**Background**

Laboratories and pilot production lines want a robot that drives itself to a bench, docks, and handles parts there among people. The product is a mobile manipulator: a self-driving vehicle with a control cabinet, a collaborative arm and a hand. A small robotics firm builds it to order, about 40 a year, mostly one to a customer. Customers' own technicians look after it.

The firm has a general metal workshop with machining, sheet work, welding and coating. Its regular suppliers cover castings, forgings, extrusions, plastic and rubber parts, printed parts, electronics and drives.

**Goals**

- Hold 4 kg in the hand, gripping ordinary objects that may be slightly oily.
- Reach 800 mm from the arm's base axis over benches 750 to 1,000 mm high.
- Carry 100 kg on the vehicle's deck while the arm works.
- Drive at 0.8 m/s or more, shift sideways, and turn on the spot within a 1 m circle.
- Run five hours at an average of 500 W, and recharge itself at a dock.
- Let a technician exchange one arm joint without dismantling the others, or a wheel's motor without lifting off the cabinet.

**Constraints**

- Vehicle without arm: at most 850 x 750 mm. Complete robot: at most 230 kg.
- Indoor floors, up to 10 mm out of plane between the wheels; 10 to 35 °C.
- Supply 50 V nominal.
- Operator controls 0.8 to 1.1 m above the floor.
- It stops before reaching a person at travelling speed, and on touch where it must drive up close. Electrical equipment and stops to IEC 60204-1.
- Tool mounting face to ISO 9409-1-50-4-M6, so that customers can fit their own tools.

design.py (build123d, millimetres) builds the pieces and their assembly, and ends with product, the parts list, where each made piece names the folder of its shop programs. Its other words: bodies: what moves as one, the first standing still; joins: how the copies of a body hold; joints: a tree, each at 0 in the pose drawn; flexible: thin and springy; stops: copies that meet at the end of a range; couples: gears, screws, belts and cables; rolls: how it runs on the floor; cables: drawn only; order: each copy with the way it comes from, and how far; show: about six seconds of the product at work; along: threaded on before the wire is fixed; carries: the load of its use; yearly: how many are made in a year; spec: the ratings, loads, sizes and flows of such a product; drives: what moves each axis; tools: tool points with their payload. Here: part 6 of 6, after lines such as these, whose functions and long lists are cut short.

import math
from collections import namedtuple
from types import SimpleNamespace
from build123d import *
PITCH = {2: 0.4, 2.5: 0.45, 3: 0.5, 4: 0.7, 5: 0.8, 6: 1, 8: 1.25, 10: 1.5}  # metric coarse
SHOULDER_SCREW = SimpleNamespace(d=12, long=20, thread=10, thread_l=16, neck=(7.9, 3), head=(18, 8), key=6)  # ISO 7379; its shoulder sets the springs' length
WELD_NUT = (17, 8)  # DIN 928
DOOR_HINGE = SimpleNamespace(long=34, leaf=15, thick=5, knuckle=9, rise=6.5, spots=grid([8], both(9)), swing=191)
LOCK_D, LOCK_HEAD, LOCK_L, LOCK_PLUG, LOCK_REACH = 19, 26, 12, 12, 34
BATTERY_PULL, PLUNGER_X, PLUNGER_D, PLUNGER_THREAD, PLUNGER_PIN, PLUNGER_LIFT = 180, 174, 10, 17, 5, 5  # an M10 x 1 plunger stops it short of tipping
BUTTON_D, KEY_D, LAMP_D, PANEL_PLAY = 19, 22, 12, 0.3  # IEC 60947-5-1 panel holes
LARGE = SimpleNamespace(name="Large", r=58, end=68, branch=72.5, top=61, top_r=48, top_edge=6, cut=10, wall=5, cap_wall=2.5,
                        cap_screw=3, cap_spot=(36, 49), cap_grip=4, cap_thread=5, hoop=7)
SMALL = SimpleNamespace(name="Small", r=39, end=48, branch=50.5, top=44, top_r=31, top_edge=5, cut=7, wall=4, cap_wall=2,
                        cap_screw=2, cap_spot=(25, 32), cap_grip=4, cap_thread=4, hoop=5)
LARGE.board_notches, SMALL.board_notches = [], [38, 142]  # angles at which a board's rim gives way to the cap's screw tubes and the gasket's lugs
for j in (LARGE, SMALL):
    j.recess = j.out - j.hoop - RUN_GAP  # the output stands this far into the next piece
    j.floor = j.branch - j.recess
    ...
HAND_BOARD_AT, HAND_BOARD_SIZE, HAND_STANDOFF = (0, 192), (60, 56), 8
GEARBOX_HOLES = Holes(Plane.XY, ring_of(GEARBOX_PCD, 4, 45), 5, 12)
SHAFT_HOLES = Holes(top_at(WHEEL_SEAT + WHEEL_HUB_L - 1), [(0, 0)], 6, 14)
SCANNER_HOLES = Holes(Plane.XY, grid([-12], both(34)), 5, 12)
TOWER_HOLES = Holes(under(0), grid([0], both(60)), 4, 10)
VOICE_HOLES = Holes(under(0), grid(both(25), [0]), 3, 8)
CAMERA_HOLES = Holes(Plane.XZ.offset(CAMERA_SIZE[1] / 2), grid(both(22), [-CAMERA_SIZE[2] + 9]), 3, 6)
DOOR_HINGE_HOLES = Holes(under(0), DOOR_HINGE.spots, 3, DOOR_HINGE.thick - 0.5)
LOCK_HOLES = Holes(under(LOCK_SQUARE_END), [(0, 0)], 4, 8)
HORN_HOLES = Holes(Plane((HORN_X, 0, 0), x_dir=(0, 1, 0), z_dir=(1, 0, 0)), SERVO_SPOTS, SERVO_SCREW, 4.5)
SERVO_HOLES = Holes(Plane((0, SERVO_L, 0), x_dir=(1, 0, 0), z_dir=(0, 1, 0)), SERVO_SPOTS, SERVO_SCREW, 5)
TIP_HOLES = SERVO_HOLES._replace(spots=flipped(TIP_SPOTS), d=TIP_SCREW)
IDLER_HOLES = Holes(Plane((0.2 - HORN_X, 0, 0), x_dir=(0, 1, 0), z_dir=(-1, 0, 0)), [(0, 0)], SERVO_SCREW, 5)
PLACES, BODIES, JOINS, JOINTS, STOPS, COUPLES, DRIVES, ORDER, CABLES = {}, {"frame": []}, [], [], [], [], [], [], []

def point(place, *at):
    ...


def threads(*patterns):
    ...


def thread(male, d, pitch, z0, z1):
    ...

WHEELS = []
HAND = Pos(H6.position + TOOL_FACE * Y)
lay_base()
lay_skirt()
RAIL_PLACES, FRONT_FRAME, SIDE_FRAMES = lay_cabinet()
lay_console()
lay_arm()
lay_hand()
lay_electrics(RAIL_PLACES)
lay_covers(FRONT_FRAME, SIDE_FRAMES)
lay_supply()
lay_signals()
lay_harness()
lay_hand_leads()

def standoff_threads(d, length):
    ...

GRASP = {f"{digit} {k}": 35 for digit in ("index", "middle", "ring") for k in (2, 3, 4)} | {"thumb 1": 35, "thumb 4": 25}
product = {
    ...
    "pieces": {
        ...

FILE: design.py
        "Disc spring": {"bought": "disc spring 25 x 12.2 x 0.7, DIN 2093 series C, 1.6 high when free, 515 N as fitted", "material": "spring steel 51CrV4", "finish": "blackened steel", "grams": 2.05},
        "Post": {"folder": "post", "material": "free-cutting steel 11SMnPb30", "finish": "blackened steel"},
        "Wheel gearmotor": {"bought": "brushless servo gearmotor 48 V 200 W, planetary 20 to 1 on taper roller bearings for 2500 N and 150 N m, with safety sin/cos encoder and 0.32 N m spring brake", "material": "aluminium and steel", "finish": "black paint", "grams": 2500, "threads": threads(GEARBOX_HOLES)},
        "Wheel shaft": {"bought": "brushless servo gearmotor 48 V 200 W, planetary 20 to 1 on taper roller bearings for 2500 N and 150 N m, with safety sin/cos encoder and 0.32 N m spring brake", "material": "alloy steel", "finish": "bright steel", "grams": 230, "threads": threads(SHAFT_HOLES)},
        "Wheel hub, left": {"bought": "mecanum wheel 150 x 66, left hand, 9 urethane rollers on needle bearings, 150 kg", "material": "aluminium and steel", "finish": "aluminium", "grams": 1200},
        "Roller, left": {"bought": "mecanum wheel 150 x 66, left hand, 9 urethane rollers on needle bearings, 150 kg", "material": "polyurethane", "finish": "dark grey plastic", "grams": 58},
        "Wheel hub, right": {"bought": "mecanum wheel 150 x 66, right hand, 9 urethane rollers on needle bearings, 150 kg", "material": "aluminium and steel", "finish": "aluminium", "grams": 1200},
        "Roller, right": {"bought": "mecanum wheel 150 x 66, right hand, 9 urethane rollers on needle bearings, 150 kg", "material": "polyurethane", "finish": "dark grey plastic", "grams": 58},
        "Wheel drive": {"bought": "servo drive 24 to 60 V, 15 A peak, CANopen, safe stop 1 and safe torque off, encoder output, 24 V for logic and brake", "material": "aluminium", "finish": "black paint", "grams": 320},
        "Speed monitor": {"bought": "safe speed and direction monitor for four sin/cos encoders, PL d, 24 V 3 W", "material": "aluminium", "finish": "#f2c81e paint", "grams": 300},
        "Skirt top": {"folder": "skirt_top", "material": "steel DC01", "finish": "#123a7c paint"},
        "Skirt end": {"folder": "skirt_end", "material": "steel DC01", "finish": "#123a7c paint"},
        "Skirt end, charging": {"folder": "skirt_end_charging", "material": "steel DC01", "finish": "#123a7c paint"},
        "Skirt side": {"folder": "skirt_side", "material": "steel DC01", "finish": "#123a7c paint"},
        "Skirt lap": {"folder": "skirt_lap", "material": "mild steel S235", "finish": "#123a7c paint"},
        "Skirt tab": {"folder": "skirt_tab", "material": "mild steel S235", "finish": "#123a7c paint"},
        "Bumper carrier": {"folder": "bumper_carrier", "material": "mild steel S235", "finish": "black paint"},
        "Carrier tab": {"folder": "carrier_tab", "material": "mild steel S235", "finish": "black paint"},
        "Long carrier tab": {"folder": "long_carrier_tab", "material": "mild steel S235", "finish": "black paint"},

        "Pedestal half": {"folder": "pedestal_half", "material": "steel DC01", "finish": "#123a7c paint"},
        "Charge plate": {"folder": "charge_plate", "material": "steel DC01", "finish": "#123a7c paint"},
        "Contact bar": {"bought": "charging contact bar 60 V 50 A", "material": "PBT-GF30 V0", "finish": "black plastic", "grams": 14},
        "Contacts": {"bought": "charging contact bar 60 V 50 A", "material": "brass", "finish": "brass", "grams": 18},
        "Charge socket": {"bought": "charging socket 60 V 50 A with cap", "material": "PBT-GF30 V0", "finish": "black plastic", "grams": 110},
        "Corner light": {"bought": "curved LED light strip 24 V 1.5 W", "material": "PC", "finish": "white plastic", "grams": 28},
        "Bumper": {"bought": "pressure-sensitive safety edge, made to length as a ring", "material": "rubber EPDM", "finish": "black rubber", "grams": 800},
        "Laser scanner": {"bought": "safety laser scanner 270 degrees with switched field sets, 24 V 4 W", "material": "aluminium and PC", "finish": "black plastic", "grams": 670, "threads": threads(SCANNER_HOLES)},
        "Floor": {"folder": "floor", "material": "mild steel S235", "finish": "white paint"},
        "Floor rib": {"folder": "floor_rib", "material": "mild steel S235", "finish": "white paint"},
        "Roof": {"folder": "roof", "material": "mild steel S235", "finish": "white paint"},
        "Upright": {"folder": "upright", "material": "mild steel S235", "finish": "white paint"},
        "Rail": {"folder": "rail", "material": "mild steel S235", "finish": "white paint"},
        "Roof beam": {"folder": "roof_beam", "material": "mild steel S235", "finish": "white paint"},
        "Front frame": {"folder": "front_frame", "material": "steel DC01", "finish": "white paint"},
        "Side frame": {"folder": "side_frame", "material": "steel DC01", "finish": "white paint"},
        "Side shell": {"folder": "side_shell", "material": "steel DC01", "finish": "white paint"},
        "Front door": {"folder": "front_door", "material": "steel DC01", "finish": "white paint"},
        "Side door": {"folder": "side_door", "material": "steel DC01", "finish": "white paint"},
        "Front panel": {"folder": "front_panel", "material": "steel DC01", "finish": "white paint"},
        "Side panel, right": {"folder": "side_panel_right", "material": "steel DC01", "finish": "white paint"},
        "Side panel, left": {"folder": "side_panel_left", "material": "steel DC01", "finish": "white paint"},
        "Rear panel": {"folder": "rear_panel", "material": "steel DC01", "finish": "white paint"},
        "Door hinge, fixed leaf": {"bought": "surface hinge 34 x 30, fixed from behind", "material": "zinc", "finish": "chrome", "grams": 24, "threads": threads(DOOR_HINGE_HOLES._replace(spots=[(-u, v) for u, v in DOOR_HINGE.spots]))},
        "Door hinge, door leaf": {"bought": "surface hinge 34 x 30, fixed from behind", "material": "zinc", "finish": "chrome", "grams": 18, "threads": threads(DOOR_HINGE_HOLES)},
        "Hatch hinge, fixed leaf": {"bought": "surface hinge 26 x 30", "material": "stainless steel 304", "finish": "stainless steel", "grams": 8},
        "Hatch hinge, hatch leaf": {"bought": "surface hinge 26 x 30", "material": "stainless steel 304", "finish": "stainless steel", "grams": 6},
        "Lock body": {"bought": "quarter-turn cam lock 19 x 12, cranked cam 34", "material": "zinc", "finish": "chrome", "grams": 24, "threads": [thread(True, LOCK_D, 1, 0, -LOCK_L)]},
        "Lock plug": {"bought": "quarter-turn cam lock 19 x 12, cranked cam 34", "material": "zinc", "finish": "chrome", "grams": 13, "threads": threads(LOCK_HOLES)},
        "Lock nut": {"bought": "quarter-turn cam lock 19 x 12, cranked cam 34", "material": "mild steel S235", "finish": "zinc steel", "grams": 7, "threads": [thread(False, LOCK_D, 1, 0, 4)]},
        "Lock cam": {"bought": "quarter-turn cam lock 19 x 12, cranked cam 34", "material": "mild steel S235", "finish": "zinc steel", "grams": 11},
        "Fan frame": {"bought": "axial fan 80 x 80 x 25, 24 V 2 W, 64 m3/h", "material": "PBT-GF30 V0", "finish": "black plastic", "grams": 55},
        "Fan rotor": {"bought": "axial fan 80 x 80 x 25, 24 V 2 W, 64 m3/h", "material": "PBT-GF30 V0", "finish": "black plastic", "grams": 25},
        "Fan guard": {"bought": "wire fan guard 80", "material": "mild steel S235", "finish": "chrome", "grams": 9},
        "Signal light": {"bought": "wall-mounted signal light, three colours, 24 V 3 W", "material": "ABS", "finish": "white plastic", "grams": 230, "threads": threads(TOWER_HOLES)},
        "Signal lens, red": {"bought": "wall-mounted signal light, three colours, 24 V 3 W", "material": "PC", "finish": "#e8252a plastic", "grams": 25},
        "Signal lens, yellow": {"bought": "wall-mounted signal light, three colours, 24 V 3 W", "material": "PC", "finish": "#f2ea2c plastic", "grams": 25},
        "Signal lens, green": {"bought": "wall-mounted signal light, three colours, 24 V 3 W", "material": "PC", "finish": "#4cdc38 plastic", "grams": 25},
        "Voice unit": {"bought": "voice annunciator with speaker, 12 V 3 W", "material": "ABS", "finish": "black plastic", "grams": 110, "threads": threads(VOICE_HOLES)},
        "Depth camera": {"bought": "stereo depth camera, USB 5 V 3 W", "material": "aluminium and glass", "finish": "#4a2a32 plastic", "grams": 72, "threads": threads(CAMERA_HOLES)},
        "Spacer": {"bought": "aluminium spacer 3.2 x 6 x 10", "material": "aluminium", "finish": "aluminium", "grams": 0.6},
        "Hole plug": {"bought": "hole plug 25 mm, flat head 30, panel 0.8 to 3.2", "material": "pa66", "finish": "dark grey plastic", "grams": 2},
        "Battery slide": {"folder": "battery_slide", "material": "aluminium 6061-T6", "finish": "aluminium"},
        "Battery guide": {"folder": "battery_guide", "material": "mild steel S235", "finish": "white paint"},
        "Plunger body": {"bought": "index plunger M10 x 1, pin 5, with rest position and lock nut", "material": "free-cutting steel", "finish": "blackened steel", "grams": 13, "threads": [thread(True, PLUNGER_D, 1, 0, PLUNGER_THREAD)]},
        "Plunger pin": {"bought": "index plunger M10 x 1, pin 5, with rest position and lock nut", "material": "steel pin and polyamide knob", "finish": "black plastic", "grams": 9},
        "Plunger nut": {"bought": "index plunger M10 x 1, pin 5, with rest position and lock nut", "material": "mild steel S235", "finish": "blackened steel", "grams": 6, "threads": [thread(False, PLUNGER_D, 1, 0, 5)]},
        "Battery": {"bought": "lithium-ion battery 50 V 70 Ah with protection, thermistors, 80 A fuse, CAN and an on/off input; its charge port is dead until a charger answers", "material": "steel case", "finish": "dark grey paint", "grams": 22000},
        "Battery socket": {"bought": "floating blind-mate drawer connector 60 V 100 A, with guide pins and foot", "material": "PBT-GF30 V0", "finish": "black plastic", "grams": 230},
        "Battery pole": {"bought": "floating blind-mate drawer connector 60 V 100 A, with guide pins and foot", "material": "copper", "finish": "silver", "grams": 12},
        "Charge relay": {"bought": "two-pole DC contactor 60 V 80 A, normally open, coil 24 V", "material": "PA6 V0", "finish": "dark grey plastic", "grams": 350},
        "Electrical plate": {"folder": "electrical_plate", "material": "galvanised steel DX51D", "finish": "zinc steel"},
        "DIN rail": {"bought": "top-hat rail EN 60715 35 x 7.5 x 360", "material": "mild steel S235", "finish": "zinc steel", "grams": 125},
        "Breaker": {"bought": "DC circuit breaker 60 V 63 A, rail clip", "material": "PA6 V0", "finish": "light grey plastic", "grams": 250},
        "Contactor": {"bought": "DC safety contactor 60 V 80 A, coil 24 V, with precharge, rail clip", "material": "PA6 V0", "finish": "dark grey plastic", "grams": 420},
        "Safety controller": {"bought": "safety controller 24 V, two channels, with delayed outputs and a two-channel relay output of 4 A, rail clip", "material": "PA6 V0", "finish": "#f2c81e plastic", "grams": 380},
        "Converter 12 V": {"bought": "DC converter 48 V to 12 V 100 W, rail clip", "material": "PA6 V0", "finish": "aluminium", "grams": 330},
        "Network switch": {"bought": "Ethernet switch 5 ports 24 V, rail clip", "material": "PA6 V0", "finish": "#2a5caa plastic", "grams": 180},
        "Radio": {"bought": "Wi-Fi client 2.4 and 5 GHz 24 V, rail clip", "material": "PA6 V0", "finish": "dark grey plastic", "grams": 220},
        "Terminal block": {"bought": "fused distribution terminal block 60 V 80 A, rail clip", "material": "PA6 V0", "finish": "light grey plastic", "grams": 200},
        "Arm controller": {"bought": "motion controller with bus supply and brake chopper, 22 to 60 V 30 A", "material": "aluminium", "finish": "dark grey paint", "grams": 3200},
        "Computer": {"bought": "fanless navigation computer 12 V 45 W, with two CAN ports", "material": "aluminium", "finish": "black paint", "grams": 1100},
        "Converter 24 V": {"bought": "DC converter 48 V to 24 V 400 W", "material": "aluminium", "finish": "aluminium", "grams": 750},
        "Deck": {"folder": "deck", "material": "aluminium 6061-T6", "finish": "white paint"},
        "Console top": {"folder": "console_top", "material": "steel DC01", "finish": "white paint"},
        "Console band": {"folder": "console_band", "material": "steel DC01", "finish": "white paint"},
        "Console back": {"folder": "console_back", "material": "steel DC01", "finish": "white paint"},
        "Hatch": {"folder": "hatch", "material": "steel DC01", "finish": "white paint"},
        "Hatch stop": {"folder": "hatch_stop", "material": "steel DC01", "finish": "white paint"},
        "Switch plate": {"folder": "switch_plate", "material": "stainless steel 304", "finish": "#77787a paint"},
        "Stop plate": {"folder": "stop_plate", "material": "steel DC01", "finish": "white paint"},
        "Push button": {"bought": "stainless push button 19 mm, 24 V 5 A", "material": "stainless steel 304", "finish": "stainless steel", "grams": 22, "threads": [thread(True, BUTTON_D, 1, 0, -14)]},
        "Push button nut": {"bought": "stainless push button 19 mm, 24 V 5 A", "material": "brass", "finish": "nickel", "grams": 5, "threads": [thread(False, BUTTON_D, 1, 0, 3)]},
        "Key switch": {"bought": "key switch 22 mm, two positions, 24 V 5 A", "material": "stainless steel 304", "finish": "stainless steel", "grams": 45, "threads": [thread(True, KEY_D, 1, 0, -14)]},
        "Key switch nut": {"bought": "key switch 22 mm, two positions, 24 V 5 A", "material": "brass", "finish": "nickel", "grams": 6, "threads": [thread(False, KEY_D, 1, 0, 3)]},
        "Pilot lamp": {"bought": "pilot lamp 12 mm, 24 V LED", "material": "stainless steel 304", "finish": "stainless steel", "grams": 9, "threads": [thread(True, LAMP_D, 1, 0, -14)]},
        "Pilot lamp nut": {"bought": "pilot lamp 12 mm, 24 V LED", "material": "brass", "finish": "nickel", "grams": 2, "threads": [thread(False, LAMP_D, 1, 0, 3)]},
        "Touchscreen": {"bought": "open-frame touchscreen 7 inch, 12 V 8 W", "material": "glass and steel", "finish": "black plastic", "grams": 750},
        "Antenna": {"bought": "flat Wi-Fi patch antenna, self-adhesive", "material": "ABS", "finish": "#ffffff plastic", "grams": 35},
        "Stop button": {"bought": "emergency stop button 22 mm, 38 mm head, twist release, 2 NC", "material": "PA6 V0", "finish": "#d81e1e plastic", "grams": 28, "threads": [thread(True, KEY_D, 1, 0, -16)]},
        "Stop contacts": {"bought": "emergency stop button 22 mm, 38 mm head, twist release, 2 NC", "material": "PA6 V0", "finish": "black plastic", "grams": 42, "threads": [thread(False, KEY_D, 1, 0, -14)]},
        "Stop guard": {"bought": "guard collar for a 22 mm stop button", "material": "PA6", "finish": "#e8a417 plastic", "grams": 30},
        "Riser": {"folder": "riser", "material": "aluminium 6061-T6", "finish": "white paint"},
        "Foot": {"folder": "foot", "material": "aluminium 6061-T6", "finish": "white paint"},
        "Elbow": {"folder": "elbow", "material": "aluminium A356", "finish": "white paint"},
        "Elbow cap": {"folder": "elbow_cap", "material": "PA12", "finish": "#1c2230 paint"},
        "Upper tube": {"folder": "upper_tube", "material": "aluminium 6061-T6", "finish": "#1c2230 paint"},
        "Forearm tube": {"folder": "forearm_tube", "material": "aluminium 6061-T6", "finish": "#1c2230 paint"},
        "Upper collar": {"folder": "upper_collar", "material": "aluminium 6061-T6", "finish": "#1c2230 paint"},
        "Forearm collar": {"folder": "forearm_collar", "material": "aluminium 6061-T6", "finish": "#1c2230 paint"},
        "Wrist collar": {"folder": "wrist_collar", "material": "aluminium 6061-T6", "finish": "#1c2230 paint"},
        "Tool flange": {"folder": "tool_flange", "material": "aluminium 6061-T6", "finish": "white paint"},
        "Tool socket": {"bought": "M8 panel socket with cap, 12 V tool signals", "material": "brass", "finish": "nickel", "grams": 8, "threads": [thread(True, 8, 1.25, 0, -7)]},
        "Large housing": {"folder": "large_housing", "material": "aluminium A356", "finish": "white paint"},
        "Base housing": {"folder": "base_housing", "material": "aluminium A356", "finish": "white paint"},
        "Large output flange": {"folder": "large_output_flange", "material": "aluminium 7075-T6", "finish": "aluminium"},
        "Large band": {"folder": "large_band", "material": "PA12", "finish": "white plastic", "flexible": True},
        "Large cap, dark": {"folder": "large_cap", "material": "PA12", "finish": "#1c2230 paint"},
        "Large cap, white": {"folder": "large_cap", "material": "PA12", "finish": "white paint"},
        "Large gasket": {"folder": "large_gasket", "material": "foam", "finish": "black rubber"},
        "Large seal": {"folder": "large_seal", "material": "rubber EPDM", "finish": "black rubber"},
        "Large hoop, black": {"folder": "large_hoop", "material": "acetal (POM)", "finish": "black plastic"},
        "Large hoop, white": {"folder": "large_hoop", "material": "acetal (POM)", "finish": "light grey plastic"},
        "Large reducer housing": {"bought": "strain wave reducer, high-torque hollow unit 25, 160 to 1, 140 N m average, 229 N m peak, with crossed roller bearing", "material": "alloy steel", "finish": "grey steel", "grams": 950, "threads": threads(LARGE.back_holes)},
        "Large reducer output": {"bought": "strain wave reducer, high-torque hollow unit 25, 160 to 1, 140 N m average, 229 N m peak, with crossed roller bearing", "material": "bearing steel", "finish": "bright steel", "grams": 330, "threads": threads(LARGE.out_holes)},
        "Large wave generator": {"bought": "strain wave reducer, high-torque hollow unit 25, 160 to 1, 140 N m average, 229 N m peak, with crossed roller bearing", "material": "alloy steel", "finish": "bright steel", "grams": 200, "threads": threads(LARGE.input_holes)},
        "Large stator stack": {"bought": "frameless torque motor 70 x 18, bore 40, 1.25 N m, 48 V 13 A", "material": "laminated silicon steel", "finish": "steel", "grams": 165},
        "Large stator windings": {"bought": "frameless torque motor 70 x 18, bore 40, 1.25 N m, 48 V 13 A", "material": "copper, potted", "finish": "copper", "grams": 115},
        "Large motor rotor": {"bought": "frameless torque motor 70 x 18, bore 40, 1.25 N m, 48 V 13 A", "material": "steel ring with neodymium magnets", "finish": "nickel", "grams": 95},
        "Large rotor shaft": {"folder": "large_rotor_shaft", "material": "stainless steel 303", "finish": "stainless steel"},
        "Large motor sleeve": {"folder": "large_motor_sleeve", "material": "aluminium 6061-T6", "finish": "aluminium"},
        "Large cable tube": {"folder": "large_cable_tube", "material": "stainless steel 304", "finish": "stainless steel"},
        "Large bearing, inner ring": {"bought": "BEARING 6804"},
        "Large bearing, outer ring": {"bought": "BEARING 6804"},
        "Large wave washer": {"bought": "wave spring washer 31.6 x 26.4 x 0.4, 50 N", "material": "spring steel", "finish": "blackened steel", "grams": 0.8, "flexible": True},
        "Large brake": {"bought": "flat spring-applied brake 1.3 N m, 24 V 8 W, floating disc with D bore 19", "material": "steel and copper", "finish": "zinc steel", "grams": 290, "threads": threads(LARGE.standoff_holes, LARGE.rest_holes, LARGE.reader_holes)},
        "Large brake disc": {"bought": "flat spring-applied brake 1.3 N m, 24 V 8 W, floating disc with D bore 19", "material": "steel and friction lining", "finish": "grey steel", "grams": 35},
        "Large encoder hub": {"folder": "large_encoder_hub", "material": "aluminium 6061-T6", "finish": "aluminium"},
        "Large tube bearing, inner ring": {"bought": "thin ball bearing 6701 ZZ, 12 x 18 x 4", "material": "bearing steel", "finish": "bright steel", "grams": 1.3},
        "Large tube bearing, outer ring": {"bought": "thin ball bearing 6701 ZZ, 12 x 18 x 4", "material": "bearing steel", "finish": "bright steel", "grams": 1.8},
        "Large motor encoder ring": {"bought": "dual absolute magnetic encoder 34, two rings and reader, 3.3 V", "material": "stainless steel 430", "finish": "black plastic", "grams": 13},
        "Large output encoder ring": {"bought": "dual absolute magnetic encoder 34, two rings and reader, 3.3 V", "material": "stainless steel 430", "finish": "black plastic", "grams": 28, "threads": threads(LARGE.ring_holes)},
        "Large encoder reader": {"bought": "dual absolute magnetic encoder 34, two rings and reader, 3.3 V", "material": "PBT-GF30", "finish": "#2a5caa plastic", "grams": 3},
        "Large standoff": {"bought": "hexagon standoff M3 x 20, male and female", "material": "brass", "finish": "brass", "grams": 3, "threads": standoff_threads(LARGE.screw, LARGE.standoff)},
        "Large dowel": {"bought": "ISO2338 4x10"},
        "Large grommet": {"bought": "rubber sleeve grommet for a 30 mm hole", "material": "rubber", "finish": "black rubber", "grams": 1.8},
        "Large driver board": {"folder": "large_driver_board", "material": "FR4", "finish": "green"},
        "Small housing": {"folder": "small_housing", "material": "aluminium A356", "finish": "white paint"},
        "Wrist housing": {"folder": "wrist_housing", "material": "aluminium A356", "finish": "white paint"},
        "Small output flange": {"folder": "small_output_flange", "material": "aluminium 7075-T6", "finish": "aluminium"},
        "Small band": {"folder": "small_band", "material": "PA12", "finish": "white plastic", "flexible": True},
        "Small cap, dark": {"folder": "small_cap", "material": "PA12", "finish": "#1c2230 paint"},
        "Small cap, white": {"folder": "small_cap", "material": "PA12", "finish": "white paint"},
        "Small gasket": {"folder": "small_gasket", "material": "foam", "finish": "black rubber"},
        "Small seal": {"folder": "small_seal", "material": "rubber EPDM", "finish": "black rubber"},
        "Small hoop, black": {"folder": "small_hoop", "material": "acetal (POM)", "finish": "black plastic"},
        "Small hoop, white": {"folder": "small_hoop", "material": "acetal (POM)", "finish": "light grey plastic"},
        "Small reducer housing": {"bought": "strain wave reducer, flat hollow unit 17, 120 to 1, 27 N m average, 37 N m peak, with crossed roller bearing", "material": "alloy steel", "finish": "grey steel", "grams": 310, "threads": threads(SMALL.back_holes)},
        "Small reducer output": {"bought": "strain wave reducer, flat hollow unit 17, 120 to 1, 27 N m average, 37 N m peak, with crossed roller bearing", "material": "bearing steel", "finish": "bright steel", "grams": 90, "threads": threads(SMALL.out_holes)},
        "Small wave generator": {"bought": "strain wave reducer, flat hollow unit 17, 120 to 1, 27 N m average, 37 N m peak, with crossed roller bearing", "material": "alloy steel", "finish": "bright steel", "grams": 65, "threads": threads(SMALL.input_holes)},
        "Small stator stack": {"bought": "frameless torque motor 45 x 12, bore 26, 0.25 N m, 48 V 2.4 A", "material": "laminated silicon steel", "finish": "steel", "grams": 48},
        "Small stator windings": {"bought": "frameless torque motor 45 x 12, bore 26, 0.25 N m, 48 V 2.4 A", "material": "copper, potted", "finish": "copper", "grams": 32},
        "Small motor rotor": {"bought": "frameless torque motor 45 x 12, bore 26, 0.25 N m, 48 V 2.4 A", "material": "steel ring with neodymium magnets", "finish": "nickel", "grams": 25},
        "Small rotor shaft": {"folder": "small_rotor_shaft", "material": "stainless steel 303", "finish": "stainless steel"},
        "Small motor sleeve": {"folder": "small_motor_sleeve", "material": "aluminium 6061-T6", "finish": "aluminium"},
        "Small cable tube": {"folder": "small_cable_tube", "material": "stainless steel 304", "finish": "stainless steel"},
        "Small bearing, inner ring": {"bought": "BEARING 6801"},
        "Small bearing, outer ring": {"bought": "BEARING 6801"},
        "Small wave washer": {"bought": "wave spring washer 20.6 x 17 x 0.25, 50 N", "material": "spring steel", "finish": "blackened steel", "grams": 0.2, "flexible": True},
        "Small brake": {"bought": "flat spring-applied brake 0.28 N m, 24 V 4 W, floating disc with D bore 11", "material": "steel and copper", "finish": "zinc steel", "grams": 80, "threads": threads(SMALL.standoff_holes, SMALL.rest_holes, SMALL.reader_holes)},
        "Small brake disc": {"bought": "flat spring-applied brake 0.28 N m, 24 V 4 W, floating disc with D bore 11", "material": "steel and friction lining", "finish": "grey steel", "grams": 12},
        "Small encoder hub": {"folder": "small_encoder_hub", "material": "aluminium 6061-T6", "finish": "aluminium"},
        "Small tube bearing, inner ring": {"bought": "miniature ball bearing MR117 ZZ, 7 x 11 x 3", "material": "bearing steel", "finish": "bright steel", "grams": 0.3},
        "Small tube bearing, outer ring": {"bought": "miniature ball bearing MR117 ZZ, 7 x 11 x 3", "material": "bearing steel", "finish": "bright steel", "grams": 0.5},
        "Small motor encoder ring": {"bought": "dual absolute magnetic encoder 20, two rings and reader, 3.3 V", "material": "stainless steel 430", "finish": "black plastic", "grams": 3},
        "Small output encoder ring": {"bought": "dual absolute magnetic encoder 20, two rings and reader, 3.3 V", "material": "stainless steel 430", "finish": "black plastic", "grams": 8, "threads": threads(SMALL.ring_holes)},
        "Small encoder reader": {"bought": "dual absolute magnetic encoder 20, two rings and reader, 3.3 V", "material": "PBT-GF30", "finish": "#2a5caa plastic", "grams": 3},
        "Small standoff": {"bought": "hexagon standoff M2.5 x 15, male and female", "material": "brass", "finish": "brass", "grams": 1.3, "threads": standoff_threads(SMALL.screw, SMALL.standoff)},
        "Small dowel": {"bought": "ISO2338 3x8"},
        "Small grommet": {"bought": "rubber sleeve grommet for an 18 mm hole", "material": "rubber", "finish": "black rubber", "grams": 0.7},
        "Small driver board": {"folder": "small_driver_board", "material": "FR4", "finish": "green"},
        "Hand adapter": {"folder": "hand_adapter", "material": "aluminium 6061-T6", "finish": "anodised aluminium"},
        "Palm plate": {"folder": "palm_plate", "material": "aluminium 6061-T6", "finish": "black anodised"},
        "Palm pad": {"folder": "palm_pad", "material": "rubber NBR", "finish": "black rubber"},
        "Palm shell": {"folder": "palm_shell", "material": "PA12", "finish": "white paint"},
        "Hand board": {"folder": "hand_board", "material": "FR4", "finish": "green"},
        "Hand standoff": {"bought": "hexagon standoff M2.5 x 8, male and female", "material": "brass", "finish": "brass", "grams": 0.9, "threads": standoff_threads(2.5, HAND_STANDOFF)},
        "Hand actuator": {"bought": "geared DC servo actuator 12 V 0.6 A, 369 to 1, 0.7 N m, with potentiometer", "material": "aluminium", "finish": "black plastic", "grams": 30, "threads": threads(SERVO_HOLES, TIP_HOLES, IDLER_HOLES)},
        "Hand actuator horn": {"bought": "geared DC servo actuator 12 V 0.6 A, 369 to 1, 0.7 N m, with potentiometer", "material": "aluminium", "finish": "aluminium", "grams": 2.5, "threads": threads(HORN_HOLES)},
        "Idler screw": {"bought": "shoulder screw 4 x 2.8, M2.5", "material": "stainless steel 303", "finish": "blackened steel", "grams": 0.6, "threads": [thread(True, 2.5, 0.45, 0, -4)]},
        "Knuckle": {"folder": "knuckle", "material": "aluminium 6063-T6", "finish": "black anodised"},
        "Short fork": {"folder": "short_fork", "material": "aluminium 6061-T6", "finish": "black anodised"},
        "Long fork": {"folder": "long_fork", "material": "aluminium 6061-T6", "finish": "black anodised"},
        "Fork pad": {"folder": "fork_pad", "material": "rubber NBR", "finish": "black rubber"},
        "Thumb link": {"folder": "thumb_link", "material": "aluminium 6061-T6", "finish": "black anodised"},
        "Fingertip core": {"folder": "fingertip_core", "material": "PA12", "finish": "black plastic"},
        "Fingertip pad": {"folder": "fingertip_pad", "material": "rubber NBR", "finish": "#0b35b5 rubber"},
        "Fingertip sensor": {"bought": "capacitive air pressure sensor 24 kPa, 3.3 V", "material": "FR4", "finish": "green", "grams": 0.2},
        "Finger grommet": {"bought": "rubber sleeve grommet for a 6 mm hole", "material": "rubber", "finish": "black rubber", "grams": 0.2},
        "Collar grommet": {"bought": "long rubber sleeve grommet for an 18 mm hole", "material": "rubber", "finish": "black rubber", "grams": 1.1},
        "Panel grommet": {"bought": "rubber sleeve grommet for a 10 mm hole", "material": "rubber", "finish": "black rubber", "grams": 0.3},
        "Floor grommet": {"bought": "rubber sleeve grommet for a 60 mm hole", "material": "rubber", "finish": "black rubber", "grams": 3},
        "Cable clip": {"bought": "self-adhesive cable clip 4 mm, base 20 x 20", "material": "pa66", "finish": "black plastic", "grams": 1},
        "Clinch nut M3": {"bought": "CLINCH M3"},
        "Clinch nut M4": {"bought": "CLINCH M4"},
        "Dowel": {"bought": "ISO2338 6x14"},
        "Stud": {"bought": "STUD M3x10"},
        "Nut M3": {"bought": "ISO4032 M3"},
        "Lock nut M4": {"bought": "ISO10511 M4"},
        "Weld nut M10": {"bought": "square weld nut M10, DIN 928", "material": "mild steel", "finish": "dark grey paint", "grams": 13, "threads": [thread(False, 10, PITCH[10], 0, WELD_NUT[1])]},
        "Washer M4": {"bought": "large or penny washer M4, 16 x 1.2, zinc steel", "material": "mild steel", "finish": "zinc steel", "grams": 1.76},
        "Washer M5": {"bought": "ISO7089 M5"},
        "Washer M6": {"bought": "ISO7089 M6"},
        "Shoulder screw": {"bought": "shoulder screw 12 x 20, M10, ISO 7379, 12.9", "material": "alloy steel 12.9", "finish": "blackened steel", "grams": 40.2,
                           "threads": [thread(True, 10, PITCH[10], -SHOULDER_SCREW.neck[1], -SHOULDER_SCREW.thread_l)]},
        "Set screw M2x3": {"bought": "ISO4026 M2x3"},
        "Set screw M2.5x4": {"bought": "ISO4026 M2.5x4"},
        "Tapping screw": {"bought": "TAPPING 2.9x13"},
        "Cone-point screw M4x8": {"bought": "set screw with cone point M4 x 8, ISO 4027, 45H", "material": "alloy steel", "finish": "blackened steel", "grams": 0.5, "threads": [thread(True, 4, PITCH[4], 0, -SMALL.radial_thread)]},
        "Cone-point screw M6x12": {"bought": "set screw with cone point M6 x 12, ISO 4027, 45H", "material": "alloy steel", "finish": "blackened steel", "grams": 1.7, "threads": [thread(True, 6, PITCH[6], 0, -LARGE.radial_thread)]},
        "Button screw M2.5x6": {"bought": "ISO7380 M2.5x6"},
        "Button screw M2.5x8": {"bought": "ISO7380 M2.5x8"},
        "Button screw M2.5x10": {"bought": "ISO7380 M2.5x10"},
        "Button screw M3x5": {"bought": "ISO7380 M3x5"},
        "Button screw M3x6": {"bought": "ISO7380 M3x6"},
        "Button screw M3x8": {"bought": "ISO7380 M3x8"},
        "Button screw M3x10": {"bought": "ISO7380 M3x10"},
        "Button screw M4x6": {"bought": "ISO7380 M4x6"},
        "Button screw M4x8": {"bought": "ISO7380 M4x8"},
        "Button screw M4x10": {"bought": "ISO7380 M4x10"},
        "Button screw M4x35": {"bought": "ISO7380 M4x35"},
        "Cap screw M2x6": {"bought": "ISO4762 M2x6"},
        "Cap screw M2x8": {"bought": "ISO4762 M2x8"},
        "Cap screw M2.5x12": {"bought": "ISO4762 M2.5x12"},
        "Cap screw M2.5x16": {"bought": "ISO4762 M2.5x16"},
        "Cap screw M2.5x20": {"bought": "ISO4762 M2.5x20"},
        "Cap screw M3x8": {"bought": "ISO4762 M3x8"},
        "Cap screw M3x10": {"bought": "ISO4762 M3x10"},
        "Cap screw M3x12": {"bought": "ISO4762 M3x12"},
        "Cap screw M3x16": {"bought": "ISO4762 M3x16"},
        "Cap screw M3x20": {"bought": "ISO4762 M3x20"},
        "Cap screw M3x25": {"bought": "ISO4762 M3x25"},
        "Cap screw M3x30": {"bought": "ISO4762 M3x30"},
        "Cap screw M3x35": {"bought": "ISO4762 M3x35"},
        "Cap screw M4x8": {"bought": "ISO4762 M4x8"},
        "Cap screw M4x12": {"bought": "ISO4762 M4x12"},
        "Cap screw M4x16": {"bought": "ISO4762 M4x16"},
        "Cap screw M4x25": {"bought": "ISO4762 M4x25"},
        "Cap screw M4x50": {"bought": "ISO4762 M4x50"},
        "Cap screw M5x10": {"bought": "ISO4762 M5x10"},
        "Cap screw M5x12": {"bought": "ISO4762 M5x12"},
        "Cap screw M5x16": {"bought": "ISO4762 M5x16"},
        "Cap screw M6x16": {"bought": "ISO4762 M6x16"},
        "Cap screw M8x20": {"bought": "ISO4762 M8x20"},
        "Cap screw M8x25": {"bought": "ISO4762 M8x25"},
        "Cap screw M10x25": {"bought": "ISO4762 M10x25"},
    },
    "bodies": BODIES,
    "joins": JOINS,
    "joints": JOINTS,
    "stops": STOPS,
    "couples": COUPLES,
    "drives": DRIVES,
    "rolls": {"along": [1, 0, 0], "wheels": WHEELS},  # it also runs sideways and turns on the spot
    "tools": [{"on": "Palm plate-1", "at": point(HAND, 0, 260, -40), "payload_kg": 4}],  # in a wrap grasp; with the 1.4 kg hand, the flange carries 5.4 kg
    "carries": [{"on": ["Deck-1"], "newtons": 1000}],
    # Rails. There is no mains on board: the pack gives 59 V at most, and floats against the frame. Battery 50 V with its 80 A fuse, blind-mate socket,
    # 63 A breaker, 10 mm2. The first key switch works the pack's on/off input: with the key off, every rail is dead. The pack reports to the computer by CAN.
    # Charging, 50 A on 10 mm2 a pole: the socket goes to the pack's charge port; the bare bars reach it only through the two-pole charge relay, which the
    # safety controller closes once the robot is docked, and never while the socket's pilot contact reports a plug. With a plug in, the wheels stay off.
    # Drive bus 50 V, 50 A, behind two contactors in series and the fused terminal block: two pairs of wheel drives (15 A peak each, 2 x 4 mm2 a pair)
    # and the arm controller (20 A fuse). Ahead of the contactors, each on a fuse of its own: 24 V, 16 A; 12 V, 8 A; and the arm's auxiliary rail, 50 V, 4 A.
    # Brake rail 24 V, 1.5 A, fused at 2 A: from two relay contacts of the safety controller in series, by a core of its own, to all six joints. Nothing else feeds
    # a brake's coil: a board's transistor can close its brake, but cannot hold it open once this rail is cut.
    # Wheel motors, their encoders and brakes: one orange hybrid cable each, from its drive, which passes the encoder's signals on to the speed monitor. The purple
    # chain brings CAN from the computer, which steers, and from the safety controller the safe stop and 24 V for logic and brakes.
    # Arm: loose FEP cores run from driver board to driver board. To the elbow, four of 0.75 mm2 for the bus and five for ground, and one of 0.34 mm2 each for
    # auxiliary rail, brake rail, CAN high and low. The elbow's board fuses the wrists' bus at 5 A; beyond it all cores have 0.34 mm2, with two each for bus and ground.
    # With every fuse at its rating, a Micro-Fit contact carries 5.2 A and a Nano-Fit contact 5.5 A. Moves are planned for 18 A at most, 4.5 A of it in the wrists.
    # The bus feeds only the motors (18 A peak in the phases on the large joints, 4.5 A on the small). The auxiliary rail feeds each board's logic and encoder
    # reader, the tool socket, and the hand board, which makes 2 x 12 V, 5 A for the sixteen actuators. These are chained on one
    # lead a digit (2 x 0.25 mm2 and a data pair), which also serves the fingertip sensor.
    # Safety controller (24 V): inputs from both stop buttons, both scanners, the speed monitor, the bumper, the arm controller's watchdog, the charging socket and the
    # switch plate; outputs to the contactor coils, brake rail, scanners' field inputs, charge relay, signal lights, corner lights and fans.
    # The fastest wheel picks the scanners' field: 0.8 m up to 1 m/s, 0.35 m up to 0.5 m/s. At dock or bench the field is off, and the monitor allows 0.1 m/s: with 40 ms
    # to respond, the base stops in 9 mm of the bumper's 13. A wheel over its limit takes the torque off and closes the wheels' brakes.
    # Every other stop is of category 1 (IEC 60204-1): the drives ramp down, the wheels at 1 m/s2; the brakes close at standstill. Whatever the boards do, the brake rail
    # is cut after 0.5 s, or at once if a joint stops answering the watchdog; after 1.2 s both contactors drop.
    # The hand keeps its grip. Should power fail, the wheel brakes give 6.4 N m, 0.17 g, where 0.25 g lifts a wheel; the arm's brakes slip at 208 and 34 N m,
    # under the reducers' peaks. Only while the third push button is held are the brakes fed without the bus, to free the wheels or one joint. A dead robot is pushed with 340 N.
    # Computer (12 V): screen, depth cameras and voice unit; Ethernet through the switch to both scanners, the arm controller and the radio with its antennas.
    # The cores are threaded through their joint before their contacts go into their plugs, and stay with its module: to part the arm, their plug is pulled from the
    # neighbour's board and passes through the ledge or the elbow's opening. The arm is unplugged at its controller, the hand at its board.
    # The ties that bundle the cabinet's runs and hold the cores to the standoffs are left out
    "cables": CABLES,
    "order": ORDER,
    "show": [
        {"move": {"roll": 400}, "seconds": 1},
        {"move": {"base": -25, "shoulder": 8, "elbow": 140, "wrist 1": 25, "wrist 2": -90, "wrist 3": -122}, "seconds": 1.4},
        {"move": GRASP, "seconds": 0.5},
        {"move": {"base": 50, "shoulder": -22, "elbow": 160, "wrist 1": -5}, "seconds": 0.8},
        {"move": {"base": 110, "shoulder": 0, "elbow": 158, "wrist 1": 25}, "seconds": 0.8},
        {"move": dict.fromkeys(GRASP, 0), "seconds": 0.4},
        {"move": {"base": 0, "shoulder": 0, "elbow": 0, "wrist 1": 0, "wrist 2": 0, "wrist 3": 0, "roll": 0}, "seconds": 1.5},
    ],
    "spec": {"grams": 180000, "volts": 50, "watts": 500, "run_hours": 5},
}
